We build wrist units for six-axis robot arms and sell them to one large robot manufacturer, who reopens our prices every year.
For the last axis we need an AC servo motor, 38 mm frame, 50 W, with a holding brake and an absolute encoder.

1. Volume is 20,000 a year. The price aim is 90 euros delivered, with a way to take 3% off each year.
2. Rating: 0.16 N·m continuous at 3,000 rpm, 0.48 N·m peak, 5,000 rpm top speed. Our drive is 200 V class and gives up to 4 A rms a phase.
3. That rating must hold on a wrist that cools like a 200 × 200 × 6 mm aluminium plate in 40 °C air. The case may reach 90 °C.
4. Shaft loads: 68 N radial, 9 mm in front of the mounting face, and 54 N axial.
5. The wrist has a 30 H7 bore and four M3 threads on a 45 mm circle, with screws entered from the motor's side. Its pinion takes an 8 h6 shaft that ends 13 mm in front of the face, with a 3 mm key and an M3 end thread. Gear oil must stay out of the motor.
6. Room: a 42 mm square tunnel, 105 mm deep behind the face. On the lead side only, the motor may reach 36 mm from the shaft's centre, leads aside. Mass is at most 500 g with leads.
7. Without power the brake holds at least 0.2 N·m. It releases on 24 V ±10%, also when hot.
8. The encoder gives at least 100,000 steps a turn and keeps count of turns with the power off. The arm supplies 5 V and a 3.6 V battery line.
9. Leads reach harness plugs 100 mm away (six ways at 4.5 mm pitch, five at 2.5 mm) and take a 50 N pull. All exposed metal is earthed.
10. Bearings, seals and screws are catalogue sizes that we can re-quote. Our bench must be able to change the encoder electronics without opening the motor.
11. The maker builds small motors. It has no needle winder for bores under 30 mm, and one line on one shift.

# The design

**1. What the brief fixes**

- 0.16 N·m at 3,000 rpm (314 rad/s) is 50 W. The peak is three times the rated torque.
- 20,000 motors over 220 days is 91 a day, or one every five minutes. Nothing in the brake can be adjusted by trial at that pace.
- The difficult limits are heat in a 38 mm body, and a brake that must hold dry yet let go on a hot coil at 21.6 V.

**2. A round body, so that the mounting screws can be reached**

An M3 head on the 45 mm circle reaches in to 22.5 − 2.75 = 19.75 mm from the centre. A square 38 mm body would cover it. A round body of 19 mm radius leaves about 0.7 mm. Four lobes carry M3 tie screws on a 37 mm circle, with their heads sunk 3.3 mm into the front face.

The tie holes' inner edges lie at 16.8 mm radius. A 32 mm stator leaves about 0.8 mm of frame there, so that is its limit.

The body is a flange, a short stator frame and a brake housing. One long casting for stator and brake would need a 50 mm core. Even 1° of draft is then 0.9 mm a side, more than that wall.

**3. Brake between rotor and rear bearing, encoder last**

Behind the rear bearing, the brake would shed dust beside the code disc. I put it in front, with a 2.7 mm wall and a shielded bearing between them. The pin that clocks the brake is hollow, so its hole in the yoke is blind.

**4. Twelve separate teeth, ten poles**

- The stator's bore is 19.4 mm, too small for the maker's needle winders. A one-piece ring therefore loses to twelve single teeth, wound in the open and then closed into a ring. Each is 44 sheets of 0.5 mm M400-50A, locked together in the die.
- Eight poles carry a quarter more flux each. The 1.7 mm yoke would grow to 2.1 mm and take a tenth of the slot's 3.8 mm depth. Eight poles also link the winding less well (factor 0.87 against 0.93).
- 54 turns of 0.28 mm wire and four coils in series give 3.8 ohm a phase. At 1.1 A the copper loses 3 × 1.1² × 3.8 = 14 W cold. I estimate 0.173 N·m at 1.1 A and 0.497 N·m at 3.3 A, to be tested.
- Twelve teeth and ten poles cog every 6°. Two identical cores, one turned over, set the magnet rows 3° apart, half that period.
- Glass tape 0.15 mm thick holds the magnets and leaves 0.3 mm of air.

**5. Bearings: the rear one fixed, for the encoder's sake**

Bearing centres are 59.3 mm apart, and the load acts 19.5 mm ahead of the front one. The front bearing carries 68 × 78.8 / 59.3 = 90 N, the rear one 22 N. The static ratings of a 6800 in front and a 696 behind are several times that.

The optical disc needs a steady gap, so the brake's yoke clamps the 696's outer ring against a shim and a lip. It takes the 54 N thrust plus 22 N of preload. The 6800 floats under a wave washer. At 19 mm outside, it passes through the stator's bore, so the rotor can be finished first.

The seal is a standard 9 × 22 × 7. It starts at the pilot's front and ends 4 mm behind the face, so the bearing's retaining ring sits at 5.7 mm. A slim 4 mm seal would save 3 mm of length, but it is no catalogue size. The tie screws are 40 mm long and hold in 8.3 mm of thread; 35 mm ones would keep only 3.3 mm.

**6. A spring brake whose gap is ground in**

A permanent-magnet brake lets go only within a band of coil current. Ours falls from 0.31 A (24 V, 77 ohm) to about 0.20 A at 21.6 V and 130 °C. Springs avoid that band.

- Four springs of 13.7 N press an armature on a friction disc, and the disc on a fixed plate. The friction ring runs from 9.2 to 11.6 mm radius. Torque is 55 N × 10.4 mm × 2 faces × friction: 0.46 N·m at 0.4, and 0.29 at 0.25.
- Spacers of 4.4 mm, less a 2 mm disc and a 2.3 mm armature, leave a 0.1 mm gap. All are finished on both faces, so nobody sets it.
- The disc floats on a twelve-tooth hub. Its boss stands out through the plate, so the fitter sees the spline meet.
- The price aim settles the yoke: sintered steel. Its coil groove, 3.6 mm wide and 11.3 mm deep, comes from the press instead of a lathe.

**7. Optical angle, magnetic turn count**

A magnetic angle sensor would sit close behind the brake coil's field. A reflective chip over a 26 mm glass disc gives 17 bits, or 131,072 steps. Its gap is 1.7 mm. A ring magnet in the hub is meant for a turn counter that runs on the arm's battery. A geared counter would add length and wear.

**8. Leads, earth and seals**

- A hexagonal ring crimped on each jacket lies in a pocket of the plastic cover and takes pull and twist. The earth wire is the slackest, so it comes taut last.
- Sealant and anodising part the metal sections. Spring pins in bare holes bond flange and frame to the earthed housing. The encoder cap's two screws sit in plastic, beyond any bond, so plastic caps are glued over their heads.
- The phase wires are soldered to a board tab outside the housing, away from brake dust. The brake's plug enters through a rubber grommet.
- An O-ring in the pilot and the lip seal are meant to keep gear oil out.

**9. Making**

- Flange and housing: die-cast A380. The front bearing's seat is turned in one chucking with the pilot, the rear one's with the brake bore and the frame's recess.
- Frame: 6063 extrusion with the tie holes in it, sawn, bored and anodised.
- Rotor cores, brake hub and yoke: pressed and sintered. The pole faces are ground.
- Armature and fixed plate: stamped DC01, ground.
- Shaft: C45, turned, hardened under the seal, ground between centres.
- Insulators, covers and screw caps: moulded PBT-GF30. Gaskets, bushes and grommet: moulded NBR.
- Bought: bearings, seal, magnets, springy washers, code disc, plugs and screws.

**10. Assembly and service**

1. Wind the teeth, close the ring, shrink the frame on, solder the connection board and pot.
2. Bond the cores to the shaft and the magnets to the cores, tape the magnets, bond on the brake hub, press on the front bearing.
3. Close the brake with its disc centred, slide it on the rotor, press on the rear bearing.
4. Put grommet and shim in the housing, then rotor and brake, and screw the brake down from behind. Pass the stator over the rotor, then fit flange and tie screws.
5. Fit washer, shim, retaining ring and seal, then the encoder.
6. Connect the leads, close the covers and glue on the two screw caps.

For service, two screws free the encoder cover. Pry notches start it, and wire loops let it draw back to the board's plug. Two more screws free the board.

**11. Check against the brief**

The model that follows still lacks the turn counter, and that holds up its release.

- Volume: dies and presses suit it, but the line's pace is to be tested. Price: not costed, so neither the 90 euros nor the yearly 3% is shown. Both need a priced parts list and a plan of savings before release. Sintered parts, single-tooth winding, the extruded frame and the ground-in gap serve the price.
- Torque, speed and current: to be tested. After about 0.012 N·m of drag, the estimate is only about 1% above both the rated and the peak torque. That drag counts a slim seal, and 0.173 − 0.012 − 0.16 = 0.001 N·m is all that the standard one may add. It may well take more, so its drag has to be worked out first. The current must then rise above 1.1 A, which the drive's 4 A allows, and the heat be summed again.
- Case temperature: to be tested; about 80 °C estimated. A much smaller mounting plate would exceed 90 °C.
- Shaft loads: met statically, with 90 N at the front bearing and 76 N of thrust at the rear, against catalogue static ratings above 400 N; bearing life is to be tested.
- Wrist interfaces: met in size, with a 30 h7 pilot, four 3.4 mm holes on the 45 mm circle, and an 8 mm shaft that ends 13 mm out with a 3 mm key and an M3 thread. The model doesn't carry the shaft's h6 yet; its drawing must. Oil tightness: to be tested.
- Room: met, with 38.1 mm over the label, 96.8 mm behind the face over the screw heads, and 32.3 mm on the lead side, beyond which the encoder lead needs room to bend.
- Mass: met, 440 g.
- Holding: to be tested, since the friction is assumed. At 0.25 it is 0.25 N·m, with springs a tenth weak and the gap worn to 0.2 mm.
- Release: to be tested. I estimate 101 N of pull, new, against 60 N from strong springs, but only 62 N at a 0.2 mm gap. Wear life is the weak spot: how many stops under power loss wear the gap that far has to be worked out, and if they are too few, the coil must pull harder.
- Encoder: steps met; turn count missed. The board must carry a battery-fed magnetic counter facing the ring magnet. The chip, its place and the field it gets so near the steel hub screw and the brake have to be worked out, and its reading there is to be tested.
- Leads: reach met, with about 128 mm of power lead and 136 mm of encoder lead from cover to plug; 50 N pull to be tested.
- Earth: the encoder cap's two screws are covered; the caps' grip on a moving wrist and the other bonds are to be tested.
- Catalogue sizes: missed for the moulded gaskets, bushes and grommet; met for bearings, the shaft seal and screws. Question to the buyer: may the moulded pieces be re-quoted from drawings?
- Encoder exchange: met for access; the new chip's alignment over the disc is to be tested.
- Maker's limits: met for winding; the five-minute pace is to be tested.

Spline and notches leave the braked shaft 0.6° of play each way. I accept that so the disc floats freely.

design.py (build123d, millimetres) builds the pieces and their assembly, and ends with product, the parts list, where each made piece names the folder of its shop programs. Its other words: bodies: what moves as one, the first standing still; joins: how the copies of a body hold; joints: a tree, each at 0 in the pose drawn; after: joints that move first; stops: copies that meet at the end of a range; springs: their two ends; cables: drawn only; order: each copy with the way it comes from, and how far; show: about six seconds of the product at work; beside: lies by the product; part_of: the larger machine; in_place: wound, tied or threaded where it sits; yearly: how many are made in a year; spec: the ratings, loads, sizes and flows of such a product; drives: what moves each axis; tools: tool points with their payload. Part 1 of 3:

FILE: design.py
"""AC servo motor for a robot's wrist: 38 mm frame, 50 W, with holding brake and absolute encoder.

The motor's own frame has Z along the shaft, from the mounting face to the rear, and X toward the cable outlets.
A size that ends in _AT is a station along that Z.
"""

from math import asin, cos, degrees, radians, sin, tan

from build123d import *


# Body section: round, with two flats and four lobes for the tie screws
FRAME = 38
LOBE_H = 11.7  # half the height of a flat
LOBE_SLOPE = 10
LOBE_R = 2
TIE_PCD = 37
TIE_ANGLES = (30, 150, 210, 330)
TIE_SEAT = 3.3  # depth of the heads' pockets
TIE_POCKET = 6.2
TIE_L = 40
CLEAR, FIT_M2 = {2: 2.4, 2.5: 2.9, 3: 3.4}, 2.2  # clearance holes, and the close one for M2
PITCH = {2: 0.4, 2.5: 0.45, 3: 0.5}
LEAD_IN = 0.3
PUNCH_LAND = 0.2  # the flat beside a sintered chamfer
SPIGOT_D, SPIGOT_H, SPIGOT_PLAY = 35, 1.5, 0.07  # the stator's shrink fit takes up half of this play
RECESS_H = 1.7
BEAD_ID, BEAD_OD = 32.2, 33.6  # sealant at each spigot's end, inside the tie screws' holes
CAST_DRAFT, CORE_DRAFT = 1, 3
GASKET_T, GASKET_GAP = 1, 0.75  # over the moulded bead, free and squeezed
GASKET_BEAD = (0.7, 1.4)  # from the gasket's outer edge
PIN_D, PIN_L, PIN_WALL = 2, 10, 0.4  # ISO 8752
PIN_PCD, PIN_ANGLE, PIN_OUT, PIN_HOLE_L = 36, 162, 4, 4.5  # a pin at each joint clocks the frame, and bonds it and the flange to the earthed housing

# Front flange: 38 mm servo flange, pilot 30 h7, four M3 on a 45 circle
PLATE_T, PLATE_R = 5, 2.5
PILOT_D, PILOT_H = 30, 3
MOUNT_PCD = 45
ORING_D, ORING_CORD, ORING_GROOVE_W = 28.5, 1, 1.3
ORING_LAND = 0.8  # keeps the ring beyond the lead-in of the gearbox's bore
SEAL_D = 22
SEAL_W = 7  # DIN 3760
SEAL_FLOOR_AT = 4.2
FRONT_BEARING = (10, 19, 5)  # 6800
FRONT_BEARING_AT, BALL_D = 8, 2.4
JOURNAL_GRIP, SEAT_PLAY = 0.006, 0.01  # k5 to m5 on the shaft, which takes bearings with C3 clearance; H7 in the housings
WAVE_OD, WAVE_ID, WAVE_T = 18.6, 15.3, 0.25
WAVE_H, WAVE_FREE = 1, 1.5  # fitted and free
FRONT_SHIM, REAR_SHIM, SHIM_T = (13, 18.9), (9, 14.9), 0.3  # picked by thickness to set preload and end play
CLIP_T, CLIP_SLOT = 1, 1.1  # DIN 472
FRONT_CLIP = (20, 4.1, 2.2, 2, 5)  # groove, lug, back, plier hole, gap
FRONT_CLIP_AT = FRONT_BEARING_AT - WAVE_H - SHIM_T - CLIP_T
FRONT_BOSS_D, FRONT_BOSS_AT = 23.6, 13.3
WELL_D, WELL_AT = 31.4, 8.5  # cored ring round the boss

# Stator: twelve teeth and ten poles. Each tooth has 54 turns of 0.28 grade 2 wire, where close layers would hold 58; a phase has 3.8 ohm and the three lose 13.6 W cold.
# With the magnets at 110 C they give 0.173 N m at 1.1 A and 0.497 at 3.3 A; bearings, iron and a slim seal would take 0.012 of that, and the standard seal may take more.
# At the rated point 26 W leave by the flange: on a 200 x 200 x 6 plate at 40 C the housing reaches 80 C and the winding 100 C.
FRAME_AT, FRAME_L = 17, 16
STATOR_D, STATOR_BORE = 32, 19.4  # the bore passes over the front bearing
STATOR_GRIP = 0.06  # shrink fit, of which 0.024 is left 100 K warmer
STATOR_STOP_D = 31.2
TEETH, LAYERS, SHEET = 12, 44, 0.5
TOOTH_ANGLES = [(k + 0.5) * 360 / TEETH for k in range(TEETH)]
STACK, STACK_AT = LAYERS * SHEET, 18
TOOTH_W, SHOE_X, SHOE_W, YOKE_X = 2.3, 10.5, 3.8, 14.3
TONGUE_AT_R, TONGUE_W, TONGUE_H = 15.4, 0.6, 0.25
DIMPLES, DIMPLE_D, DIMPLE_H, DIMPLE_GRIP = (11.2, 13.1), 1, 0.25, 0.01  # they lock the sheets into a stack in the die
LINER, LINER_LAP, LINER_GAP = 0.15, 1.4, 0.03  # slot insulation: thickness, lap on each insulator, gap to the middle of the slot
COIL_GAP = 0.2  # to the middle of the slot
SADDLE_R = 0.6
SADDLE_H = LINER_LAP + SADDLE_R
CAP_WALL, CAP_INNER_W, CAP_INNER_H, CAP_OUTER_W, CAP_OUTER_H = 0.8, 5, 3.4, 7, 4.6
FRONT_CAP_D, REAR_CAP_D = 31, 31.6
PEG_X, PEG_D, PEG_L, PEG_HOLE = 14.9, 0.85, 1.5, 0.9
PEG_GATE_D = 0.6  # each insulator is gated on its peg's tip, so the vestige lies in the stack's hole, clear of frame and housing
TERMINAL_X, TERMINAL_Y, TERMINAL_D, TERMINAL_L, TERMINAL_HOLE = 15, 1.2, 0.5, 5, 0.7  # terminal pins for a coil's two ends
TERMINAL_DEPTH, WRAP_D = 2.4, 1.1
POTTING_D, POTTING_COVER = 32.2, 0.6
RING_BOARD_D, RING_BOARD_BORE, RING_BOARD_T = 31.9, 20.2, 1
RING_BOARD_AT = STACK_AT + STACK + CAP_OUTER_H
TAB_NECK, TAB_HEAD = (19.6, 3.4), (21.4, 24, 10.4)  # the board's tab reaches out under the outlet cover: where its neck ends and its width; its head's span and width
PHASE_PADS, PHASE_HOLE = [(22.6, k * 3.6) for k in (-1, 0, 1)], 1.2
POTTING_END_AT = RING_BOARD_AT + RING_BOARD_T + 1
TAB_SLOT, TAB_PLAY = 5, 0.2

# Rotor
SHAFT_D, SHAFT_AT, SHAFT_END_AT = 8, -13, 75.2
KEY_W, KEY_L, KEYWAY_DEPTH, KEYWAY_L = 3, 6, 1.8, 8  # DIN 6885
KEYWAY_ANGLE = 143
END_THREAD_L = 7.5  # M3 in both ends
TRACK_D, TRACK_AT, TRACK_LEAD = 9, -3, 0.8  # the seal runs here
COLLAR_D = 11.8
CORE_BORE, HUB_BORE, BOND = 9.6, 8.4, 0.1  # cores and brake hub are bonded on with this play
FLAT_R, NECK_D = 3.85, 7.2  # one flat drives and clocks all three
RELIEF_W, RELIEF_DEPTH = 0.8, 0.2
POLES, SKEW = 10, 3
ROW_ANGLES = (SKEW / 2, -SKEW / 2)  # from the flat: the second core is the first, turned over
CORE_D, CORE_L, RIB_W, RIB_H = 14.5, STACK / 2, 0.55, 0.4
MAGNET_T, MAGNET_EDGE, MAGNET_ARC = 2, 1.5, 31
WRAP_T = 0.15

# Brake housing
HOUSING_AT, HOUSING_L = FRAME_AT + FRAME_L, 37
HOUSING_BORE, WALL_T = 32.4, 2.7
WALL_AT = HOUSING_AT + HOUSING_L - WALL_T
REAR_BEARING = (6, 15, 5)  # 696
REAR_BEARING_AT = WALL_AT  # the brake's yoke clamps its outer ring against a shim and the lip
REAR_BOSS_D, REAR_BOSS_AT, REAR_LIP_D = 19.6, 73.9, 12.4
RIM_BORE, BOSS_R = 31.2, 0.5
RIM_D, RIM_W, RIM_H = 34.5, 20, 2  # two arcs that locate the cover
POST_PCD, POST_D, POST_ANGLES = 31.4, 4.2, (150, 330)
TIE_THREAD_L, COVER_THREAD_L, POST_THREAD_L = 11, 7.5, 5.5
NOTCH_ANGLES, NOTCH_W, NOTCH_L, NOTCH_DEPTH, NOTCH_R = (63, 90, 117), 5.5, 2.3, 0.6, 1.5
COVER_NOTCH_L = 1  # the middle notch runs on into the cover's rim
WINDOW_AT, WINDOW_Y, WINDOW_W, WINDOW_L, WINDOW_DEPTH = 57, 3.6, 4, 7, 4.5  # for the brake's plug
GROMMET_WALL, GROMMET_GRIP = 0.8, 0.1
EARTH_Y, EARTH_PAD_D, EARTH_PAD_H = -3.2, 6.5, 2  # beside the window

# Brake: four springs of 13.7 N on two faces at 10.4 mm hold 0.46 N m at a friction of 0.4, and 0.29 N m at 0.25.
# At 21.6 V and 130 C the coil pulls 101 N across the widest new gap, 0.13, and 62 N across a worn one of 0.2; springs a tenth too strong press 60 N.
# Spline and notches leave the braked shaft 0.6 degrees of play each way.
YOKE_D, YOKE_BORE, YOKE_L = 32.2, 7.8, 14
YOKE_AT = WALL_AT - YOKE_L
YOKE_FLAT, YOKE_RECESS = 15.2, (11.6, 0.4)  # clear of the outlet cover's screw and of the bearing's shield
GROOVE_ID, GROOVE_OD, GROOVE_L, LEAD_SLOT = 16.4, 23.6, 11.3, 2.6
COIL_PLAY, COIL_SUNK = 0.1, 0.4
BRAKE_PCD, BRAKE_ANGLES = 27, (60, 180, 300)
YOKE_PIN_ANGLE, YOKE_PIN_OUT = 200, 2.5  # clocks the brake in the housing and takes its torque
YOKE_PIN_HOLE_L = PIN_L - YOKE_PIN_OUT + 0.5  # blind, so that the hollow pin leads no brake dust to the code disc
SPRING_PCD, SPRING_ANGLES = 28, (45, 135, 225, 315)
SPRING_D, SPRING_WIRE, SPRING_COILS, SPRING_FREE = 2.6, 0.5, 17, 15
SPRING_POCKET_D, SPRING_POCKET_L = 2.8, 11.5
BRAKE_GAP = 0.1  # within 0.03, since spacers, armature and disc are finished on both faces
ARMATURE_D, ARMATURE_BORE, ARMATURE_T = 31.6, 8, 2.3
FIXED_D, FIXED_BORE, FIXED_T = 32, 18.4, 1.9
DISC_D, DISC_T, DISC_RECESS = 23.2, 2, 0.7
DISC_BOSS_D, DISC_BOSS_L = 17.2, 3.5  # the boss stands out through the fixed plate, so the spline is met in view
SPACER_D, SPACER_BORE, NOTCH_PLAY = 3.2, 2.1, 0.1
SPACER_L = DISC_T + ARMATURE_T + BRAKE_GAP
FIXED_AT = YOKE_AT - SPACER_L - FIXED_T
SPLINES, SPLINE_ROOT, SPLINE_TIP, SPLINE_FLANK = 12, 11.8, 13.4, 30  # the last is the angle between a tooth's flanks
SPLINE_PLAY, SPLINE_CLEAR, SPLINE_LEAD = 0.08, 0.3, 0.5  # on a tooth's width; on the diameters; lead-in
HUB_AT, HUB_L = 44.5, 6.1
FLAT_END_AT = HUB_AT + HUB_L + 1
SUNK_D = 4.5  # countersink for ISO 10642 M2
BRAKE_SOCKET, BRAKE_PLUG_L, BRAKE_PITCH, BRAKE_PIN = (2.4, 4.4, 3.4), 5, 2, (0.5, 2.4)  # two ways on a 2 mm pitch

# Encoder
ENCODER_HUB_AT = REAR_BEARING_AT + REAR_BEARING[2]
NOSE_D, NOSE_L, ENCODER_HUB_L = 8.2, 0.8, 7.8
SOCKET_L, WEB_T, SLIP = 3.3, 1.5, 0.01
TABLE_D, TABLE_T, TABLE_H = 17, 1.2, 6.3  # carries the code disc
CODE_D, CODE_BORE, CODE_T = 26, 11.6, 1
COUNT_MAGNET = (6, 9, 3)
GLUE_GAP = 0.05
CENTRING = 0.15  # play in which the disc's track is centred on the socket, under a camera, before its glue is cured
BOARD_AT, BOARD_D, BOARD_T, EAR_D = 82.2, 30.6, 1.6, 4.8
OPTIC_AT, OPTIC_W, OPTIC_H = (-10.6, 0), 5, 0.9
HEADER_X, HEADER = 8.6, (4.05, 10.75, 4.25)  # JST GH, six ways
HEADER_PLUG, HEADER_DEPTH, HEADER_PITCH = (5.7, 8.75, 2.6), 3.1, 1.25
LATCH_W, LATCH_T, LATCH_BARB = 3, 0.4, 0.3

# Encoder cover with its slanted outlet
COVER_AT, COVER_L, COVER_WALL, COVER_R = HOUSING_AT + HOUSING_L + GASKET_GAP, 23.5, 1.6, 1
COVER_END = 2
MOULD_DRAFT = 0.75
COVER_ANGLES, COLUMN_D = (30, 210), 5
STOP_ANGLES = [a + half for half in (0, 180) for a in range(60, 121, 10)]
STOP_W, STOP_D = 0.8, 32.2  # ribs that take the screws' load and limit the gasket's squeeze
SLANT, SLANT_X, SLANT_L, BACK_X = 25, 21, 17.8, 22.6
EXIT_U = 10.5  # the cable's place along the slanted face
CAP_T, CAP_SCREW_Y = 3.8, 6.3
CAP_THREAD, CAP_PILOT, CAP_PILOT_L = 2.2, 1.85, 4.4
HEAD_CAP = (5.6, 2.5, 4.4, 1.9)  # outside, height, bore, depth
PASSAGE_AT, PASSAGE, POCKET = 4.9, (7.2, 9.2), (15.8, 2.4)
DUCT_WALL, RELIEF_SPAN = 1.2, 17.8  # the outlet is cored out from the rear
BUSH_PLATE, BUSH_T, BUSH_D, BUSH_INSIDE = (12, 17.8), 1, 6.8, 2
BUSH_SQUEEZE = 0.2
# A ring is crimped to a hexagon on each lead's jacket, and lies in a pocket of its cover that takes pull, push and twist
POWER_CRIMP, ENCODER_CRIMP, CRIMP_L, CRIMP_R = 8.4, 7.2, 2, 1  # across the flats; length; corners
CRIMP_PLAY, JACKET_PLAY = 0.2, 0.3
LABEL_ANGLES, LABEL_FROM, LABEL_L, LABEL_T = (52, 134), 2, 19.5, 0.1

# Power outlet cover
OUTLET_AT, OUTLET_L, OUTLET_W, OUTLET_H = 26.5, 42, 20, 11.7
OUTLET_FLAT, OUTLET_TAIL_H, OUTLET_WALL, OUTLET_R, OUTLET_LEAN = 13.5, 5.4, 1.5, 2.5, 5
OUTLET_SCREWS = ((11, 5.8, 90), (11, -5.8, -90), (38.25, 0, 0))  # place and the way its pocket opens
OUTLET_SEAT, OUTLET_POCKET, OUTLET_BOSS, OUTLET_FOOT = 4, 4.8, 7, 4
GASKET_EYE = 6.2  # the gasket closes round each screw's foot
LEAD_H, ARCH_D, ARCH_FLANGE_D, ARCH_L = 5.3, 8.2, 9.8, 4.3  # the power lead's bush
BUSH_NECK = OUTLET_WALL + 0.2
BULKHEAD_T = 1.2  # behind the bush
CRIMP_X = ARCH_L + BULKHEAD_T + CRIMP_PLAY

POWER_LEAD_D, ENCODER_LEAD_D, WIRE_D, BRAKE_WIRE_D, SIGNAL_D = 6.6, 5.5, 1.4, 1.2, 0.8
PLUG_L, PLUG_W, PLUG_H, PLUG_PITCH, PLUG_BACK = 23, 16, 10.5, 4.5, 9
SMALL_PLUG_L, SMALL_PLUG_W, SMALL_PLUG_H, SMALL_PITCH, SMALL_BACK = 16, 14, 7.2, 2.5, 9.6
CONTACT_AT = 2.5  # how deep the crimp barrels lie
QUENCHER_L, QUENCHER_W, QUENCHER_T = 22, 19.5, 7.5
BUNDLE_D, STRAP_W, STRAP_T = 4.6, 2.5, 0.9
SLEEVE_L = 24
TAG_T, TAG_EYE, TAG_L, TAG_BARREL, TAG_RISE = 0.6, 3.4, 4.6, 2.8, 20  # the barrel is bent up beyond the eye
LOCK_WASHER = (3.1, 6.2, 0.8)  # DIN 127 B, pressed flat

UP = (Align.CENTER, Align.CENTER, Align.MIN)
DOWN = (Align.CENTER, Align.CENTER, Align.MAX)


def polar(r, angle):
    return r * cos(radians(angle)), r * sin(radians(angle))


def on_circle(pcd, angles, z=0):
    """Places on a pitch circle, each with its X pointing outward."""
    return [Location((*polar(pcd / 2, a), z), (0, 0, a)) for a in angles]


def lobe_y(x):
    """The height of a lobe's sloping face at x."""
    return LOBE_H + (FRAME / 2 - x) * tan(radians(LOBE_SLOPE))


def section(inset=0, reach=None):
    """The body's outline, or the outline that lies inset within it; reach carries the outlet side further out."""
    r, drop = FRAME / 2 - inset, inset / cos(radians(LOBE_SLOPE))
    crease = degrees(asin((lobe_y(0) - drop) * cos(radians(LOBE_SLOPE)) / r)) - LOBE_SLOPE
    x, y = polar(r, crease)
    far = reach or r
    with BuildSketch(mode=Mode.PRIVATE) as outline:
        with BuildLine():
            Polyline((x, -y), (far, drop - lobe_y(far)), (far, lobe_y(far) - drop), (x, y))
            ThreePointArc((x, y), (0, r), (-x, y))
            Polyline((-x, y), (-r, lobe_y(r) - drop), (-r, drop - lobe_y(r)), (-x, -y))
            ThreePointArc((-x, -y), (0, -r), (x, -y))
        make_face()
        fillet([v for v in outline.vertices() if abs(v.X) > x + 1], max(LOBE_R - inset, 0.8))
        fillet([v for v in outline.vertices() if abs(abs(v.X) - x) < 0.01], LOBE_R + inset)
    return outline.sketch


def half_section(points):
    """A closed outline of (radius, z) points, ready to revolve about Z."""
    with BuildSketch(mode=Mode.PRIVATE) as outline:
        with BuildLine():
            Polyline(*points, close=True)
        make_face()
    return Plane.XZ * outline.sketch


def ring_points(bore, outside, length, edge, z=0):
    """Half section of a ring with all four edges broken."""
    a, b = bore / 2, outside / 2
    return [(a + edge, z), (b - edge, z), (b, z + edge), (b, z + length - edge), (b - edge, z + length), (a + edge, z + length), (a, z + length - edge), (a, z + edge)]


def tapped(d, depth):
    """A blind tapped hole that runs to -Z: thread at the major diameter, three pitches of core hole and the drill's point."""
    core, floor = (d - PITCH[d]) / 2, -depth - 3 * PITCH[d]
    with BuildPart(mode=Mode.PRIVATE) as hole:
        revolve(half_section([(0, 0), (d / 2, 0), (d / 2, -depth), (core, -depth), (core, floor), (0, floor - core * tan(radians(20)))]), Axis.Z)
    return hole.part


def open_slot(width, length):
    """A slot with its round end at the origin, running out along +X."""
    with BuildSketch(mode=Mode.PRIVATE) as slot:
        Circle(width / 2)
        Rectangle(length, width, align=(Align.MIN, Align.CENTER))
    return slot.sketch


def hexagon(across_flats, corner):
    """Two of its corners lie on X."""
    with BuildSketch(mode=Mode.PRIVATE) as outline:
        RegularPolygon(across_flats / 2, 6, major_radius=False)
        fillet(outline.vertices(), corner)
    return outline.sketch


# ---------------------------------------------------------------- housings

def flange_body():
    """Plate and neck as the die forms them, parted at the back of the plate."""
    with BuildPart(mode=Mode.PRIVATE) as body:
        with BuildSketch(Plane.XY.offset(PLATE_T)):
            RectangleRounded(FRAME, FRAME, PLATE_R)
        extrude(amount=-PLATE_T, taper=CAST_DRAFT)
        extrude(Plane.XY.offset(PLATE_T) * section(), FRAME_AT - PLATE_T, taper=CAST_DRAFT)
    return body.part


def flange_well(top):
    """The cored room for the front end windings, as (radius, z) points up to top."""
    lean = tan(radians(CORE_DRAFT))
    root = FRONT_BOSS_D / 2 + (FRONT_BOSS_AT - WELL_AT) * lean
    return [(0, FRONT_BOSS_AT), (FRONT_BOSS_D / 2, FRONT_BOSS_AT), (root - 0.8 * lean, WELL_AT + 0.8), (root + 0.8, WELL_AT), (WELL_D / 2 - 0.8, WELL_AT),
            (WELL_D / 2, WELL_AT + 0.8), (WELL_D / 2 + (top - WELL_AT) * lean, top), (0, top)]


def tie_pockets():
    """Pockets for the tie screws' heads, open to the flats."""
    with BuildPart(mode=Mode.PRIVATE) as pockets:
        with BuildSketch():
            for angle in TIE_ANGLES:
                x, y = polar(TIE_PCD / 2, angle)
                with Locations(Location((x, y), 0 if x > 0 else 180)):
                    add(open_slot(TIE_POCKET, TIE_POCKET))
        extrude(amount=TIE_SEAT)
    return pockets.part


def make_front_flange():
    pilot, seal, seat, groove, recess = PILOT_D / 2, SEAL_D / 2, (FRONT_BEARING[1] + SEAT_PLAY) / 2, FRONT_CLIP[0] / 2, SPIGOT_D / 2
    with BuildPart() as flange:
        add(flange_body())
        # pilot, with the O-ring's groove
        revolve(half_section([(0, -PILOT_H), (pilot - LEAD_IN, -PILOT_H), (pilot, LEAD_IN - PILOT_H), (pilot, -ORING_LAND - ORING_GROOVE_W), (ORING_D / 2, -ORING_LAND - ORING_GROOVE_W),
                              (ORING_D / 2, -ORING_LAND), (pilot, -ORING_LAND), (pilot, 0), (0, 0)]), Axis.Z)
        revolve(half_section(flange_well(FRAME_AT)), Axis.Z, mode=Mode.SUBTRACT)
        # seal bore, circlip groove and the floating bearing's seat
        revolve(half_section([(0, -PILOT_H), (seal + LEAD_IN, -PILOT_H), (seal, LEAD_IN - PILOT_H), (seal, SEAL_FLOOR_AT), (seat + LEAD_IN, SEAL_FLOOR_AT), (seat, SEAL_FLOOR_AT + LEAD_IN),
                              (seat, FRONT_CLIP_AT), (groove, FRONT_CLIP_AT), (groove, FRONT_CLIP_AT + CLIP_SLOT), (seat, FRONT_CLIP_AT + CLIP_SLOT),
                              (seat, FRONT_BOSS_AT - LEAD_IN), (seat + LEAD_IN, FRONT_BOSS_AT), (0, FRONT_BOSS_AT)]), Axis.Z, mode=Mode.SUBTRACT)
        # recess for the frame's spigot
        revolve(half_section([(0, FRAME_AT - RECESS_H), (recess, FRAME_AT - RECESS_H), (recess, FRAME_AT - LEAD_IN), (recess + LEAD_IN, FRAME_AT), (0, FRAME_AT)]), Axis.Z, mode=Mode.SUBTRACT)
        add(tie_pockets(), mode=Mode.SUBTRACT)
        with Locations(*on_circle(TIE_PCD, TIE_ANGLES)):
            Hole(CLEAR[3] / 2)
        with PolarLocations(MOUNT_PCD / 2, 4, 45):
            Hole(CLEAR[3] / 2)
        with Locations(*on_circle(PIN_PCD, [PIN_ANGLE], FRAME_AT)):
            Hole(PIN_D / 2, PIN_HOLE_L)
    return flange.part


def make_stator_frame():
    spigot, bore, stop, end = (SPIGOT_D - SPIGOT_PLAY) / 2, (STATOR_D - STATOR_GRIP) / 2, STATOR_STOP_D / 2, FRAME_L + SPIGOT_H
    shoulder = STACK_AT - FRAME_AT
    with BuildPart() as frame:
        extrude(section(), FRAME_L)
        revolve(half_section([(0, -SPIGOT_H), (spigot - LEAD_IN, -SPIGOT_H), (spigot, LEAD_IN - SPIGOT_H), (spigot, end - LEAD_IN), (spigot - LEAD_IN, end), (0, end)]), Axis.Z)
        # the stator goes into the hot frame from the rear, up to a shoulder
        revolve(half_section([(0, -SPIGOT_H), (stop, -SPIGOT_H), (stop, shoulder), (bore, shoulder), (bore, end - LEAD_IN), (bore + LEAD_IN, end), (0, end)]), Axis.Z, mode=Mode.SUBTRACT)
        with Locations(*on_circle(TIE_PCD, TIE_ANGLES)):
            Hole(CLEAR[3] / 2)
        with Locations(*on_circle(PIN_PCD, [PIN_ANGLE])):
            Hole(PIN_D / 2)
    return frame.part


def housing_body(stock=0):
    """The brake housing's outside and rear as the die forms them, with stock on the front face, the outlet's flat, the earth pad and the posts; z = 0 is its front face."""
    lean, boss_h, post_h = tan(radians(CORE_DRAFT)), REAR_BOSS_AT - HOUSING_AT - HOUSING_L, BOARD_AT - HOUSING_AT - HOUSING_L
    with BuildPart(mode=Mode.PRIVATE) as body:
        extrude(Plane.XY.offset(-stock) * section(), HOUSING_L + stock)
        if stock:
            extrude(body.faces().sort_by(Axis.X)[-1], stock)
        with BuildSketch(Plane.XY.offset(HOUSING_L)):
            Circle(RIM_D / 2)
            Circle(RIM_BORE / 2, mode=Mode.SUBTRACT)
            Rectangle(RIM_W, RIM_D + 1, mode=Mode.INTERSECT)
        extrude(amount=RIM_H, taper=CORE_DRAFT)
        with Locations((0, 0, HOUSING_L)):
            Cone(REAR_BOSS_D / 2 + boss_h * lean, REAR_BOSS_D / 2, boss_h, align=UP)
        fillet(body.edges().filter_by(GeomType.CIRCLE).filter_by(lambda e: e.is_closed).sort_by(Axis.Z)[0], BOSS_R)
        with Locations(*on_circle(POST_PCD, POST_ANGLES, HOUSING_L)):
            Cone(POST_D / 2 + post_h * lean / 2, POST_D / 2 - stock * lean / 2, post_h + stock, align=UP)
        with Locations(Plane.YZ.offset(FRAME / 2) * Pos(EARTH_Y, WINDOW_AT - HOUSING_AT)):
            Cylinder((EARTH_PAD_D + stock) / 2, EARTH_PAD_H + stock, align=UP)
    return body.part


def notch_places(angles, z):
    """The pry notches at the housing's rear edge, top and bottom: the middle of each one's cutter path."""
    return on_circle(FRAME + 2 * (NOTCH_R - NOTCH_DEPTH), [a + half for half in (0, 180) for a in angles], z)


def make_brake_housing():
    recess, bore, seat, lip = SPIGOT_D / 2, HOUSING_BORE / 2, (REAR_BEARING[1] + SEAT_PLAY) / 2, REAR_LIP_D / 2
    wall, stop, end = (z - HOUSING_AT for z in (WALL_AT, ENCODER_HUB_AT + SHIM_T, REAR_BOSS_AT))
    side = Plane.YZ.offset(FRAME / 2)
    with BuildPart() as housing:
        add(housing_body())
        # spigot recess, brake bore and the fixed bearing's seat
        revolve(half_section([(0, 0), (recess + LEAD_IN, 0), (recess, LEAD_IN), (recess, RECESS_H), (bore + LEAD_IN, RECESS_H), (bore, RECESS_H + LEAD_IN), (bore, wall),
                              (seat + LEAD_IN, wall), (seat, wall + LEAD_IN), (seat, stop), (lip, stop), (lip, end), (0, end)]), Axis.Z, mode=Mode.SUBTRACT)
        with Locations(*on_circle(TIE_PCD, TIE_ANGLES)):
            Cylinder(CLEAR[3] / 2, RECESS_H + LEAD_IN, align=UP, mode=Mode.SUBTRACT)
            add(tapped(3, TIE_THREAD_L), rotation=(180, 0, 0), mode=Mode.SUBTRACT)
        with Locations(*on_circle(PIN_PCD, [PIN_ANGLE])):
            Cylinder(PIN_D / 2, PIN_HOLE_L, align=UP, mode=Mode.SUBTRACT)
        # rear: brake screws and pin, board posts, cover screws, pry notches
        for d, angles in ((CLEAR[2], BRAKE_ANGLES), (PIN_D, [YOKE_PIN_ANGLE])):
            with Locations(*on_circle(BRAKE_PCD, angles, wall)):
                Cylinder(d / 2, WALL_T, align=UP, mode=Mode.SUBTRACT)
        with Locations(*on_circle(POST_PCD, POST_ANGLES, BOARD_AT - HOUSING_AT)):
            add(tapped(2, POST_THREAD_L), mode=Mode.SUBTRACT)
        with Locations(*on_circle(TIE_PCD, COVER_ANGLES, HOUSING_L)):
            add(tapped(2.5, COVER_THREAD_L), mode=Mode.SUBTRACT)
        with BuildSketch(*notch_places(NOTCH_ANGLES, HOUSING_L)):
            SlotOverall(NOTCH_W, 2 * NOTCH_R, rotation=90)
        extrude(amount=-NOTCH_L, mode=Mode.SUBTRACT)
        # outlet side: slot for the stator's tab, window for the brake's plug, earth screw, cover screws
        with BuildSketch(side):
            with Locations((0, POTTING_END_AT + TAB_PLAY - HOUSING_AT)):
                RectangleRounded(TAB_SLOT, HOUSING_L, NOTCH_R, align=(Align.CENTER, Align.MAX))
            with Locations((WINDOW_Y, WINDOW_AT - HOUSING_AT)):
                SlotOverall(WINDOW_L, WINDOW_W, rotation=90)
        extrude(amount=-WINDOW_DEPTH, mode=Mode.SUBTRACT)
        with Locations(side * Pos(EARTH_Y, WINDOW_AT - HOUSING_AT)):
            Cylinder(3 / 2, 2 * WINDOW_DEPTH, mode=Mode.SUBTRACT)
        with Locations(*[side * Pos(y, OUTLET_AT + along - HOUSING_AT) for along, y, _ in OUTLET_SCREWS]):
            Cylinder(2 / 2, WINDOW_DEPTH, align=DOWN, mode=Mode.SUBTRACT)
    return housing.part


def make_joint_sealant():
    return ring(BEAD_ID, BEAD_OD, RECESS_H - SPIGOT_H)


# ---------------------------------------------------------------- stator

def lamination_outline():
    """One tooth along +X, with a tongue on one end of its yoke and a recess in the other."""
    half, r = 180 / TEETH, STATOR_D / 2
    tip = ((STATOR_BORE / 2) ** 2 - (SHOE_W / 2) ** 2) ** 0.5
    heel = YOKE_X * tan(radians(half))
    with BuildSketch(mode=Mode.PRIVATE) as outline:
        with BuildLine():
            ThreePointArc(polar(r, -half), (r, 0), polar(r, half))
            ThreePointArc((tip, -SHOE_W / 2), (STATOR_BORE / 2, 0), (tip, SHOE_W / 2))
            for s in (-1, 1):
                inner, outer = polar(TONGUE_AT_R - TONGUE_W / 2, s * half), polar(TONGUE_AT_R + TONGUE_W / 2, s * half)
                Polyline((tip, s * SHOE_W / 2), (SHOE_X, s * SHOE_W / 2), (SHOE_X, s * TOOTH_W / 2), (YOKE_X, s * TOOTH_W / 2), (YOKE_X, s * heel), inner)
                ThreePointArc(inner, Vector(TONGUE_AT_R, TONGUE_H).rotate(Axis.Z, s * half), outer)
                Line(outer, polar(r, s * half))
        make_face()
    return outline.sketch


def make_stator_lamination():
    with BuildPart() as lamination:
        extrude(lamination_outline(), SHEET, dir=(0, 0, 1))
        with Locations((PEG_X, 0)):
            Hole(PEG_HOLE / 2)  # for the insulators' pegs
        with Locations(*[(x, 0) for x in DIMPLES]):
            Cylinder((DIMPLE_D + DIMPLE_GRIP) / 2, SHEET + DIMPLE_H, align=UP)
            Cylinder(DIMPLE_D / 2, DIMPLE_H, align=UP, mode=Mode.SUBTRACT)
    return lamination.part


def flanges(outside):
    """An insulator's two flanges, which stand on the shoe and the yoke (z = 0)."""
    with BuildPart(mode=Mode.PRIVATE) as walls:
        with Locations((SHOE_X, 0)):
            Box(CAP_WALL, CAP_INNER_W, CAP_INNER_H, align=(Align.MAX, Align.CENTER, Align.MIN))
        with BuildSketch():
            with Locations((YOKE_X, 0)):
                Rectangle(outside, CAP_OUTER_W, align=(Align.MIN, Align.CENTER))
            Circle(outside / 2, mode=Mode.INTERSECT)
        extrude(amount=CAP_OUTER_H)
    return walls.part


def insulator(outside):
    """Caps one end of a tooth (z = 0): a saddle between two flanges, all flush with the steel, so that the liners lap them."""
    with BuildPart(mode=Mode.PRIVATE) as cap:
        with BuildSketch(Plane.YZ.offset(SHOE_X)) as saddle:
            Rectangle(TOOTH_W, SADDLE_H, align=(Align.CENTER, Align.MIN))
            fillet(saddle.vertices().group_by(Axis.Y)[-1], SADDLE_R)
        extrude(amount=YOKE_X - SHOE_X)
        add(flanges(outside))
        with Locations((PEG_X, 0)):
            Cylinder(PEG_D / 2, PEG_L, align=DOWN)
        chamfer(cap.edges().sort_by(Axis.Z)[0], 0.1)
    return cap.part


def make_tooth_insulator():
    """The front one. A stud in the first sheet's pit keeps it from turning on its peg."""
    with BuildPart() as front:
        add(insulator(FRONT_CAP_D))
        with Locations((DIMPLES[0], 0)):
            Cylinder(PEG_D / 2, DIMPLE_H - 0.05, align=DOWN)
    return front.part


def terminal_places(z):
    return [Location((TERMINAL_X, s * TERMINAL_Y, z)) for s in (-1, 1)]


def make_terminal_insulator():
    """The rear one sits over the last sheet's dimples. Two notches lead the wire to its moulded-in pins, and its flange carries the connection board."""
    with BuildPart() as rear:
        add(insulator(REAR_CAP_D))
        with Locations(*[(x, 0) for x in DIMPLES]):
            Cylinder(DIMPLE_D / 2 + 0.05, DIMPLE_H + 0.1, align=UP, mode=Mode.SUBTRACT)
        with Locations(*terminal_places(CAP_INNER_H)):
            Box(2 * (TERMINAL_X - YOKE_X + CAP_WALL), WRAP_D + 0.3, CAP_OUTER_H, align=UP, mode=Mode.SUBTRACT)
            Cylinder(TERMINAL_D / 2, TERMINAL_DEPTH, align=DOWN, mode=Mode.SUBTRACT)
    return rear.part


def make_terminal_pin():
    with BuildPart() as pin:
        Cylinder(TERMINAL_D / 2, TERMINAL_L, align=UP)
        chamfer(pin.edges().sort_by(Axis.Z)[-1], 0.18)
    return pin.part


def half_slot():
    """The room beside one tooth, up to the middle of the slot."""
    with BuildSketch(mode=Mode.PRIVATE) as room:
        Polygon((SHOE_X, TOOTH_W / 2), (YOKE_X, TOOTH_W / 2), *[(x, x * tan(radians(180 / TEETH)) - LINER_GAP) for x in (YOKE_X, SHOE_X)], align=None)
    return room.sketch


def make_slot_liner():
    """z = 0 is the middle of the stack."""
    with BuildPart() as liner:
        with BuildSketch():
            add(half_slot())
            offset(amount=-LINER, mode=Mode.SUBTRACT)
        extrude(amount=STACK / 2 + LINER_LAP, both=True)
    return liner.part


def winding():
    """The outside of one coil, with each end wrapped round its pin. z = 0 is the middle of the stack."""
    wide, long, outer = TOOTH_W + 2 * LINER, STACK + 2 * SADDLE_H, YOKE_X - LINER
    with BuildPart(mode=Mode.PRIVATE) as outside:
        for x in (SHOE_X + LINER, outer):
            build = x * tan(radians(180 / TEETH)) - COIL_GAP - wide / 2
            with BuildSketch(Plane.YZ.offset(x)):
                RectangleRounded(wide + 2 * build, long + 2 * build, SADDLE_R + build)
        loft(ruled=True)
        with Locations(*terminal_places(STACK / 2 + CAP_INNER_H)):
            Cylinder(WRAP_D / 2, 0.9, align=UP)
            Box(TERMINAL_X - outer + LINER, 0.3, 0.3, align=(Align.MAX, Align.CENTER, Align.MIN))
    return outside.part


def make_stator_coil():
    """54 turns round one tooth, filling its two half slots."""
    with BuildPart() as coil:
        add(winding())
        with BuildSketch(Plane.YZ):
            RectangleRounded(TOOTH_W + 2 * LINER, STACK + 2 * SADDLE_H, SADDLE_R)
        extrude(amount=YOKE_X, mode=Mode.SUBTRACT)
        with Locations(*terminal_places(STACK / 2)):
            Cylinder(TERMINAL_D / 2, TERMINAL_L, align=UP, mode=Mode.SUBTRACT)
    return coil.part


def ring_board_outline():
    """A ring with a tab, whose head takes the three phase wires outside the housing."""
    (neck_end, neck), (head_from, head_to, head) = TAB_NECK, TAB_HEAD
    with BuildSketch(mode=Mode.PRIVATE) as outline:
        Polygon((0, 0), (head_to, 0), (head_to, head / 2), (head_from, head / 2), (neck_end, neck / 2), (0, neck / 2), align=None)
        mirror(about=Plane.XZ)
        Circle(RING_BOARD_D / 2)
        fillet([v for v in outline.vertices() if abs(v.Y) > 1], 0.5)
        Circle(RING_BOARD_BORE / 2, mode=Mode.SUBTRACT)
    return outline.sketch


def make_connection_board():
    with BuildPart() as board:
        with BuildSketch():
            add(ring_board_outline())
            with Locations(*[tooth * pin for tooth in on_circle(0, TOOTH_ANGLES) for pin in terminal_places(0)]):
                Circle(TERMINAL_HOLE / 2, mode=Mode.SUBTRACT)
            with Locations(*PHASE_PADS):
                Circle(PHASE_HOLE / 2, mode=Mode.SUBTRACT)
        extrude(amount=RING_BOARD_T)
    return board.part


def make_stator_potting():
    """Resin cast under vacuum through the slots, round the end windings and the whole connection board, and along its tab. z = 0 is the middle of the stack."""
    bore, front, end, middle = STATOR_BORE / 2, FRONT_CAP_D / 2 + 0.1, STACK / 2, STACK_AT + STACK / 2
    face, step, top = -end - CAP_OUTER_H - POTTING_COVER, -end - CAP_INNER_H - POTTING_COVER - 0.2, POTTING_END_AT - middle
    with BuildPart() as pole:
        add(winding())
        add(Pos(0, 0, end) * flanges(REAR_CAP_D))
        add(Rot(180, 0, 0) * Pos(0, 0, end) * flanges(FRONT_CAP_D))
        with BuildSketch():
            Polygon(*[(x, s * x * tan(radians(180 / TEETH)) - s * LINER_GAP) for x, s in ((SHOE_X, -1), (YOKE_X, -1), (YOKE_X, 1), (SHOE_X, 1))], align=None)
        extrude(amount=end + LINER_LAP, both=True)
        with Locations((SHOE_X, 0)):
            Box(2 * CAP_WALL, SHOE_W, STACK, align=(Align.MAX, Align.CENTER, Align.CENTER))
            Box(YOKE_X - SHOE_X, TOOTH_W, STACK + 2 * SADDLE_H, align=(Align.MIN, Align.CENTER, Align.CENTER))
        with Locations(*terminal_places(end + CAP_INNER_H - TERMINAL_DEPTH)):
            Cylinder(TERMINAL_D / 2, TERMINAL_L, align=UP)
    with BuildPart() as potting:
        # the front is stepped to clear the flange's boss
        revolve(half_section([(bore, step), (FRONT_BOSS_D / 2 + 0.3, step), (FRONT_BOSS_D / 2 + 1.1, face), (front, face), (front, -end), (YOKE_X, -end), (YOKE_X, end),
                              (POTTING_D / 2, end), (POTTING_D / 2, top), (bore, top)]), Axis.Z)
        with BuildSketch(Plane.YZ.offset(RING_BOARD_D / 2 - 1)):
            with Locations((0, top)):
                RectangleRounded(TAB_SLOT - TAB_PLAY, 3 * RING_BOARD_T, NOTCH_R - TAB_PLAY, align=(Align.CENTER, Align.MAX))
        extrude(amount=TAB_NECK[0] - RING_BOARD_D / 2 + 1)
        extrude(Pos(0, 0, RING_BOARD_AT - middle) * ring_board_outline(), RING_BOARD_T, dir=(0, 0, 1), mode=Mode.SUBTRACT)
        with Locations(*on_circle(0, TOOTH_ANGLES)):
            add(pole.part, mode=Mode.SUBTRACT)
    return potting.part


# ---------------------------------------------------------------- rotor

# The shaft's steps from front to rear: diameter, and the station where each ends
SHAFT_STEPS = [(SHAFT_D, TRACK_AT - TRACK_LEAD), (TRACK_D, FRONT_BEARING_AT - 0.8), (FRONT_BEARING[0] + JOURNAL_GRIP, FRONT_BEARING_AT + FRONT_BEARING[2]), (COLLAR_D, STACK_AT),
               (CORE_BORE - BOND, HUB_AT), (HUB_BORE - BOND, HUB_AT + HUB_L - SPLINE_LEAD), (NECK_D, REAR_BEARING_AT),
               (REAR_BEARING[0] + JOURNAL_GRIP, ENCODER_HUB_AT), (REAR_BEARING[0] - SLIP, SHAFT_END_AT)]
# Grinding reliefs at the shoulders: the step, and the station where the groove begins
SHAFT_RELIEFS = [(2, SHAFT_STEPS[2][1] - RELIEF_W), (4, STACK_AT), (5, HUB_AT), (7, REAR_BEARING_AT)]


def shaft_outline():
    """(radius, z) along the shaft, with lead-ins for the seal, the bearings and the brake hub."""
    (nose, z0), (track, z1), (front, z2), (collar, z3), (core, z4), (hub, z5), (neck, z6), (rear, z7), (end, z8) = [(d / 2, z) for d, z in SHAFT_STEPS]
    return [(nose - LEAD_IN, SHAFT_AT), (nose, SHAFT_AT + LEAD_IN), (nose, z0), (track, TRACK_AT), (track, z1), (front, FRONT_BEARING_AT), (front, z2), (collar, z2), (collar, z3),
            (core, z3), (core, z4), (hub, z4), (hub, z5), (neck, z5 + 0.6), (neck, z6), (rear, z6), (rear, z7), (end, z7 + 0.1), (end, z8 - LEAD_IN), (end - LEAD_IN, z8)]


def make_shaft():
    with BuildPart() as shaft:
        revolve(half_section([(0, SHAFT_AT), *shaft_outline(), (0, SHAFT_END_AT)]), Axis.Z)
        for step, z in SHAFT_RELIEFS:
            r = SHAFT_STEPS[step][0] / 2
            revolve(half_section([(r - RELIEF_DEPTH, z), (r + 0.1, z), (r + 0.1, z + RELIEF_W), (r - RELIEF_DEPTH, z + RELIEF_W)]), Axis.Z, mode=Mode.SUBTRACT)
        with BuildSketch(Plane.YZ.offset(SHAFT_D / 2 - KEYWAY_DEPTH)):
            with Locations(Location((0, SHAFT_AT + KEYWAY_L - KEY_W / 2), -90)):
                add(open_slot(KEY_W, KEYWAY_L))
        extrude(amount=KEY_W, mode=Mode.SUBTRACT)
        with Locations((FLAT_R, 0, STACK_AT)):
            Box(COLLAR_D, COLLAR_D, FLAT_END_AT - STACK_AT, align=(Align.MIN, Align.CENTER, Align.MIN), mode=Mode.SUBTRACT)
        with Locations(Location((0, 0, SHAFT_AT), (180, 0, 0)), Location((0, 0, SHAFT_END_AT))):
            add(tapped(3, END_THREAD_L), mode=Mode.SUBTRACT)
            Cone(1.5, 1.75, 0.43, align=DOWN, mode=Mode.SUBTRACT)  # 60 degree centre
    return shaft.part


def flatted_bore(d):
    """A sintered bore that takes the shaft's flat."""
    with BuildSketch(mode=Mode.PRIVATE) as bore:
        Circle(d / 2)
        with Locations((FLAT_R + BOND / 2, 0)):
            Rectangle(d, d, align=(Align.MIN, Align.CENTER), mode=Mode.SUBTRACT)
    return bore.sketch


def pressed_mouth(d):
    """The lead-in that a punch forms at z = 0 of such a bore."""
    with BuildPart(mode=Mode.PRIVATE) as mouth:
        Cone(d / 2 + 2 * PUNCH_LAND, d / 2 + PUNCH_LAND, PUNCH_LAND, align=UP)
    return mouth.part


def core_outline():
    """The rotor core, with a rib between each two magnets."""
    with BuildSketch(mode=Mode.PRIVATE) as outline:
        Circle(CORE_D / 2)
        with PolarLocations(CORE_D / 2, POLES, 180 / POLES + ROW_ANGLES[0]):
            RectangleRounded(2 * RIB_H, RIB_W, 0.15)
    return outline.sketch


def make_rotor_core():
    with BuildPart() as core:
        extrude(core_outline(), CORE_L)
        extrude(flatted_bore(CORE_BORE), CORE_L, mode=Mode.SUBTRACT)
        with Locations(Location(), Location((0, 0, CORE_L), (180, 0, 0))):
            add(pressed_mouth(CORE_BORE), mode=Mode.SUBTRACT)
    return core.part


def magnet_outline():
    """Thinner at its edges than at its middle, against cogging."""
    r, half = CORE_D / 2, MAGNET_ARC / 2
    with BuildSketch(mode=Mode.PRIVATE) as outline:
        with BuildLine():
            ThreePointArc(polar(r, -half), (r, 0), polar(r, half))
            ThreePointArc(polar(r + MAGNET_EDGE, -half), (r + MAGNET_T, 0), polar(r + MAGNET_EDGE, half))
            for s in (-1, 1):
                Line(polar(r, s * half), polar(r + MAGNET_EDGE, s * half))
        make_face()
    return outline.sketch


def make_magnet():
    with BuildPart() as magnet:
        extrude(magnet_outline(), CORE_L, dir=(0, 0, 1))
    return magnet.part


def ring(bore, outside, length, edge=0):
    """A plain ring that stands on z = 0."""
    with BuildPart() as plain:
        Cylinder(outside / 2, length, align=UP)
        Hole(bore / 2)
        if edge:
            chamfer(plain.edges().filter_by(GeomType.CIRCLE), edge)
    return plain.part


def make_rotor_wrap():
    """Glass tape, wound wet over both rows of magnets; its resin fills the valleys between them."""
    with BuildPart() as wrap:
        for row, angle in enumerate(ROW_ANGLES):
            with BuildSketch(Plane.XY.offset(row * CORE_L)):
                Circle(CORE_D / 2 + MAGNET_T + WRAP_T)
                Circle(CORE_D / 2 + MAGNET_EDGE + WRAP_T, mode=Mode.SUBTRACT)
                with PolarLocations(0, POLES, angle):
                    add(magnet_outline(), mode=Mode.SUBTRACT)
            extrude(amount=CORE_L)
    return wrap.part


# ---------------------------------------------------------------- brake

def yoke_outline():
    with BuildSketch(mode=Mode.PRIVATE) as outline:
        Circle(YOKE_D / 2)
        with Locations((YOKE_FLAT, 0)):
            Rectangle(YOKE_D, YOKE_D, align=(Align.MIN, Align.CENTER), mode=Mode.SUBTRACT)
    return outline.sketch


def yoke_hollow():
    """The coil's groove and the slot for its socket."""
    with BuildSketch(mode=Mode.PRIVATE) as hollow:
        with Locations((0, WINDOW_Y)):
            Rectangle(YOKE_D, LEAD_SLOT, align=(Align.MIN, Align.CENTER))
        Circle(GROOVE_OD / 2)
        Circle(GROOVE_ID / 2, mode=Mode.SUBTRACT)
    return hollow.sketch


def yoke_blank():
    """The yoke as the powder press forms it; z = 0 is its pole face."""
    with BuildPart(mode=Mode.PRIVATE) as blank:
        Cylinder(YOKE_D / 2, YOKE_L - LEAD_IN, align=UP)
        with Locations((0, 0, YOKE_L)):
            Cone(YOKE_D / 2 - PUNCH_LAND, YOKE_D / 2 - PUNCH_LAND - LEAD_IN, LEAD_IN, align=DOWN)
            Cone(YOKE_RECESS[0] / 2, YOKE_RECESS[0] / 2 + YOKE_RECESS[1], YOKE_RECESS[1], align=DOWN, mode=Mode.SUBTRACT)
        extrude(yoke_outline(), YOKE_L, mode=Mode.INTERSECT)
        Hole(YOKE_BORE / 2)
        extrude(yoke_hollow(), GROOVE_L, mode=Mode.SUBTRACT)
    return blank.part


def make_brake_yoke():
    with BuildPart() as yoke:
        add(yoke_blank())
        with Locations(*on_circle(SPRING_PCD, SPRING_ANGLES)):
            Cylinder(SPRING_POCKET_D / 2, SPRING_POCKET_L, align=UP, mode=Mode.SUBTRACT)
        with Locations(*on_circle(BRAKE_PCD, BRAKE_ANGLES)):
            Hole(2 / 2)  # M2, entered from both ends
        with Locations(*on_circle(BRAKE_PCD, [YOKE_PIN_ANGLE], YOKE_L)):
            Hole(PIN_D / 2, YOKE_PIN_HOLE_L)
    return yoke.part


def make_brake_coil():
    """Self-bonded and taped, so that it needs no bobbin and fills the groove."""
    return ring(GROOVE_ID + 2 * COIL_PLAY, GROOVE_OD - 2 * COIL_PLAY, GROOVE_L - COIL_SUNK)


def brake_ways():
    return [(0, s * BRAKE_PITCH / 2) for s in (-1, 1)]


def make_brake_socket():
    """Potted in the yoke's slot with the coil's ends on its tails; z = 0 is its mouth, flush with the yoke's flat."""
    with BuildPart() as socket:
        Box(*BRAKE_SOCKET, align=DOWN)
        with Locations(*brake_ways()):
            Cylinder(BRAKE_PIN[0] / 2, BRAKE_PIN[1] + 0.2, align=DOWN, mode=Mode.SUBTRACT)
    return socket.part


def make_brake_plug():
    """Goes in through the grommet, which grips it; the coil has no polarity."""
    with BuildPart() as plug:
        with BuildSketch():
            SlotOverall(WINDOW_L - 2 * GROMMET_WALL, WINDOW_W - 2 * GROMMET_WALL, rotation=90)
        extrude(amount=BRAKE_PLUG_L)
        with Locations(*brake_ways()):
            Cylinder(BRAKE_PIN[0] / 2, BRAKE_PIN[1], align=DOWN)
    return plug.part


def make_brake_spring():
    return ring(SPRING_D - 2 * SPRING_WIRE, SPRING_D, SPRING_POCKET_L + BRAKE_GAP)


def make_brake_spacer():
    return ring(SPACER_BORE, SPACER_D, SPACER_L)


def armature_outline(notch):
    """Three notches slide on the spacers and take the braking torque."""
    with BuildSketch(mode=Mode.PRIVATE) as outline:
        Circle(ARMATURE_D / 2)
        with Locations(*on_circle(BRAKE_PCD, BRAKE_ANGLES)):
            add(open_slot(notch, 5), mode=Mode.SUBTRACT)
        fillet([v for v in outline.vertices() if Vector(v).length > ARMATURE_D / 2 - 0.01 and abs(v.Y) > 0.01], 1)
    return outline.sketch


def make_armature():
    with BuildPart() as armature:
        extrude(armature_outline(SPACER_D + NOTCH_PLAY), ARMATURE_T)
        Hole(ARMATURE_BORE / 2)
    return armature.part


def make_fixed_plate():
    with BuildPart() as plate:
        Cylinder(FIXED_D / 2, FIXED_T, align=UP)
        Hole(FIXED_BORE / 2)
        with Locations(*on_circle(BRAKE_PCD, BRAKE_ANGLES, FIXED_T)):
            CounterSinkHole(FIT_M2 / 2, SUNK_D / 2, counter_sink_angle=90)
    return plate.part

def spline(play=0, clear=0):
    """The brake hub's straight-flanked teeth; with play and clearance, the disc's bore."""
    pitch, root, tip = (SPLINE_ROOT + SPLINE_TIP) / 4, (SPLINE_ROOT + clear) / 2, (SPLINE_TIP + clear) / 2
    half = pitch * tan(radians(90 / SPLINES)) + play / 2
    flank = [(x, half + (pitch - x) * tan(radians(SPLINE_FLANK / 2))) for x in (root - 0.3, tip)]
    with BuildSketch(mode=Mode.PRIVATE) as outline:
        with PolarLocations(0, SPLINES):
            Polygon(*[(x, -y) for x, y in flank], *flank[::-1], align=None)
        Circle(tip, mode=Mode.INTERSECT)
        Circle(root)
    return outline.sketch


def disc_blank(stock=0):
    """The friction disc before its spline is broached, with stock on the faces that are turned; z = 0 is its front friction face."""
    bore, boss, rim, ring_in = (SPLINE_ROOT + SPLINE_CLEAR) / 2, DISC_BOSS_D / 2, DISC_D / 2, FIXED_BORE / 2
    with BuildPart(mode=Mode.PRIVATE) as blank:
        revolve(half_section([(bore + SPLINE_LEAD, -DISC_BOSS_L), (boss + stock / 2, -DISC_BOSS_L), (boss + stock, -stock), (rim, -stock), (rim, DISC_T + stock), (ring_in + stock, DISC_T + stock),
                              (ring_in - DISC_RECESS, DISC_T - DISC_RECESS), (bore - stock, DISC_T - DISC_RECESS), (bore - stock / 2, SPLINE_LEAD + stock / 2 - DISC_BOSS_L)]), Axis.Z)
    return blank.part


def make_friction_disc():
    with BuildPart() as disc:
        add(disc_blank())
        extrude(spline(SPLINE_PLAY, SPLINE_CLEAR), DISC_BOSS_L, both=True, mode=Mode.SUBTRACT)
    return disc.part


def make_brake_hub():
    tip, lead = SPLINE_TIP / 2, HUB_L - SPLINE_LEAD
    with BuildPart() as hub:
        extrude(spline(), HUB_L)
        revolve(half_section([(tip + 1, lead), (tip - PUNCH_LAND, lead), (tip - PUNCH_LAND - SPLINE_LEAD, HUB_L), (tip + 1, HUB_L)]), Axis.Z, mode=Mode.SUBTRACT)
        extrude(flatted_bore(HUB_BORE), HUB_L, mode=Mode.SUBTRACT)
        add(pressed_mouth(HUB_BORE), mode=Mode.SUBTRACT)
    return hub.part


# ---------------------------------------------------------------- encoder

def make_encoder_hub():
    """Its nose clamps the rear bearing's inner ring; its table carries the code disc."""
    bore, nose, body, cup = REAR_BEARING[0] / 2, NOSE_D / 2, (CODE_BORE - CENTRING) / 2, (COUNT_MAGNET[1] + GLUE_GAP) / 2
    top, floor = ENCODER_HUB_L, SOCKET_L + WEB_T
    with BuildPart() as hub:
        revolve(half_section([(bore + LEAD_IN, 0), (nose, 0), (nose, NOSE_L), (body, NOSE_L), (body, TABLE_H - TABLE_T), (TABLE_D / 2, TABLE_H - TABLE_T), (TABLE_D / 2, TABLE_H), (body, TABLE_H),
                              (body, top - LEAD_IN), (body - LEAD_IN, top), (cup + LEAD_IN, top), (cup, top - LEAD_IN), (cup, floor), (CLEAR[3] / 2, floor), (CLEAR[3] / 2, SOCKET_L),
                              (bore, SOCKET_L), (bore, LEAD_IN)]), Axis.Z)
    return hub.part


def make_code_disc():
    return ring(CODE_BORE, CODE_D, CODE_T)


def make_count_magnet():
    return ring(*COUNT_MAGNET, 0.15)


def encoder_board_outline():
    with BuildSketch(mode=Mode.PRIVATE) as outline:
        Circle(BOARD_D / 2)
        with Locations(*[place * Rot(0, 0, 180) for place in on_circle(POST_PCD, POST_ANGLES)]):
            add(open_slot(EAR_D, EAR_D))
        fillet([v for v in outline.vertices() if abs(Vector(v).length - BOARD_D / 2) < 0.01 and abs(v.Y) > 0.01], 0.5)
    return outline.sketch


def make_encoder_board():
    with BuildPart() as board:
        extrude(encoder_board_outline(), BOARD_T)
        with Locations(*on_circle(POST_PCD, POST_ANGLES)):
            Hole(FIT_M2 / 2)
    return board.part


def make_optical_sensor():
    with BuildPart() as chip:
        Box(OPTIC_W, OPTIC_W, OPTIC_H, align=DOWN)
    return chip.part


def make_board_socket():
    """JST GH side-entry header: its mouth faces +X, and its roof has a window for the plug's latch."""
    deep, wide, high = HEADER
    with BuildPart() as socket:
        Box(*HEADER, align=UP)
        with Locations((deep / 2, 0, LATCH_T)):
            Box(HEADER_DEPTH, HEADER_PLUG[1] + 0.1, HEADER_PLUG[2] + 0.05, align=(Align.MAX, Align.CENTER, Align.MIN), mode=Mode.SUBTRACT)
            Box(HEADER_DEPTH, LATCH_W + 0.2, high - 2 * LATCH_T, align=(Align.MAX, Align.CENTER, Align.MIN), mode=Mode.SUBTRACT)
        with Locations((deep / 2 - 1, 0, high)):
            Box(1.2, LATCH_W + 0.2, LATCH_T, align=(Align.MAX, Align.CENTER, Align.MAX), mode=Mode.SUBTRACT)
    return socket.part


def make_board_plug():
    """In the socket's coordinates. Its latch is a leaf that is rooted at the nose and pressed down at the wires' end."""
    nose, roof, top = HEADER[0] / 2 - HEADER_DEPTH, HEADER[2] - LATCH_T, LATCH_T + HEADER_PLUG[2]
    catch, end = HEADER[0] / 2 - 1.05, nose + HEADER_PLUG[0]
    with BuildPart() as plug:
        with Locations((nose, 0, LATCH_T)):
            Box(*HEADER_PLUG, align=(Align.MIN, Align.CENTER, Align.MIN))
        with BuildSketch(Plane.XZ):
            Polygon((nose, top), (nose + LATCH_T, top), (nose + LATCH_T, roof - LATCH_T), (end, roof - LATCH_T), (end, roof), (catch, roof), (catch, roof + LATCH_BARB),
                    (catch - 1, roof), (nose, roof), align=None)
        extrude(amount=LATCH_W / 2, both=True)
    return plug.part


# ---------------------------------------------------------------- covers

# The encoder outlet's slanted face, in the cover's coordinates: X up the slant, Z out of it
SLANT_FACE = Plane((SLANT_X, 0, 0), (sin(radians(SLANT)), 0, cos(radians(SLANT))), (cos(radians(SLANT)), 0, -sin(radians(SLANT))))
CAP_SCREWS = [(EXIT_U, s * CAP_SCREW_Y) for s in (-1, 1)]


def cover_outside():
    peak = SLANT_FACE.from_local_coords((SLANT_L, 0, 0))
    with BuildPart(mode=Mode.PRIVATE) as outside:
        extrude(section(reach=FRAME), COVER_L, taper=MOULD_DRAFT)
        extrude(half_section([(SLANT_X, 0), (peak.X, peak.Z), (BACK_X, COVER_L), (FRAME + 1, COVER_L), (FRAME + 1, 0)]), FRAME, both=True, mode=Mode.SUBTRACT)
        fillet([e for e in outside.faces().sort_by(Axis.Z)[-1].edges() if e.center().X < BACK_X - 0.1], COVER_R)
    return outside.part


def cover_room():
    """What the mould's core takes out: the room, less screw columns and stop ribs, and the screws' holes."""
    deep, lean = COVER_L - COVER_END, tan(radians(MOULD_DRAFT))
    with BuildPart(mode=Mode.PRIVATE) as room:
        loft([section(COVER_WALL), Pos(0, 0, deep) * section(COVER_WALL + deep * lean)], ruled=True)
        fillet(room.faces().sort_by(Axis.Z)[-1].edges(), 0.4)
        with Locations(*on_circle(TIE_PCD, COVER_ANGLES)):
            Cone(COLUMN_D / 2, COLUMN_D / 2 + deep * lean, deep, align=UP, mode=Mode.SUBTRACT)
        for place in on_circle(STOP_D, STOP_ANGLES):
            for z, grown in ((RIM_H - GASKET_GAP, 0), (deep, deep * lean)):
                with BuildSketch(place * Pos(-grown, 0, z)):
                    Rectangle(2.5, STOP_W + 2 * grown, align=(Align.MIN, Align.CENTER))
            loft(ruled=True, mode=Mode.SUBTRACT)
        with Locations(*on_circle(TIE_PCD, COVER_ANGLES)):
            Cone(2.8 / 2 + COVER_L * tan(radians(0.5)), 2.8 / 2, COVER_L, align=UP)
    return room.part


def cover_pocket():
    """What the side core takes out along X: the wires' passage, and a pocket under the screws down to the cover's wall."""
    mouth = Plane.YZ.offset(SLANT_FACE.from_local_coords((SLANT_L, 0, 0)).X)
    with BuildPart(mode=Mode.PRIVATE) as pocket:
        for size, floor in ((PASSAGE, FRAME / 2 - 2 * COVER_WALL), (POCKET, FRAME / 2)):
            with BuildSketch(mouth * Pos(0, PASSAGE_AT)):
                RectangleRounded(*size, 1, align=(Align.CENTER, Align.MIN))
            extrude(amount=floor - mouth.origin.X, taper=MOULD_DRAFT)
    return pocket.part
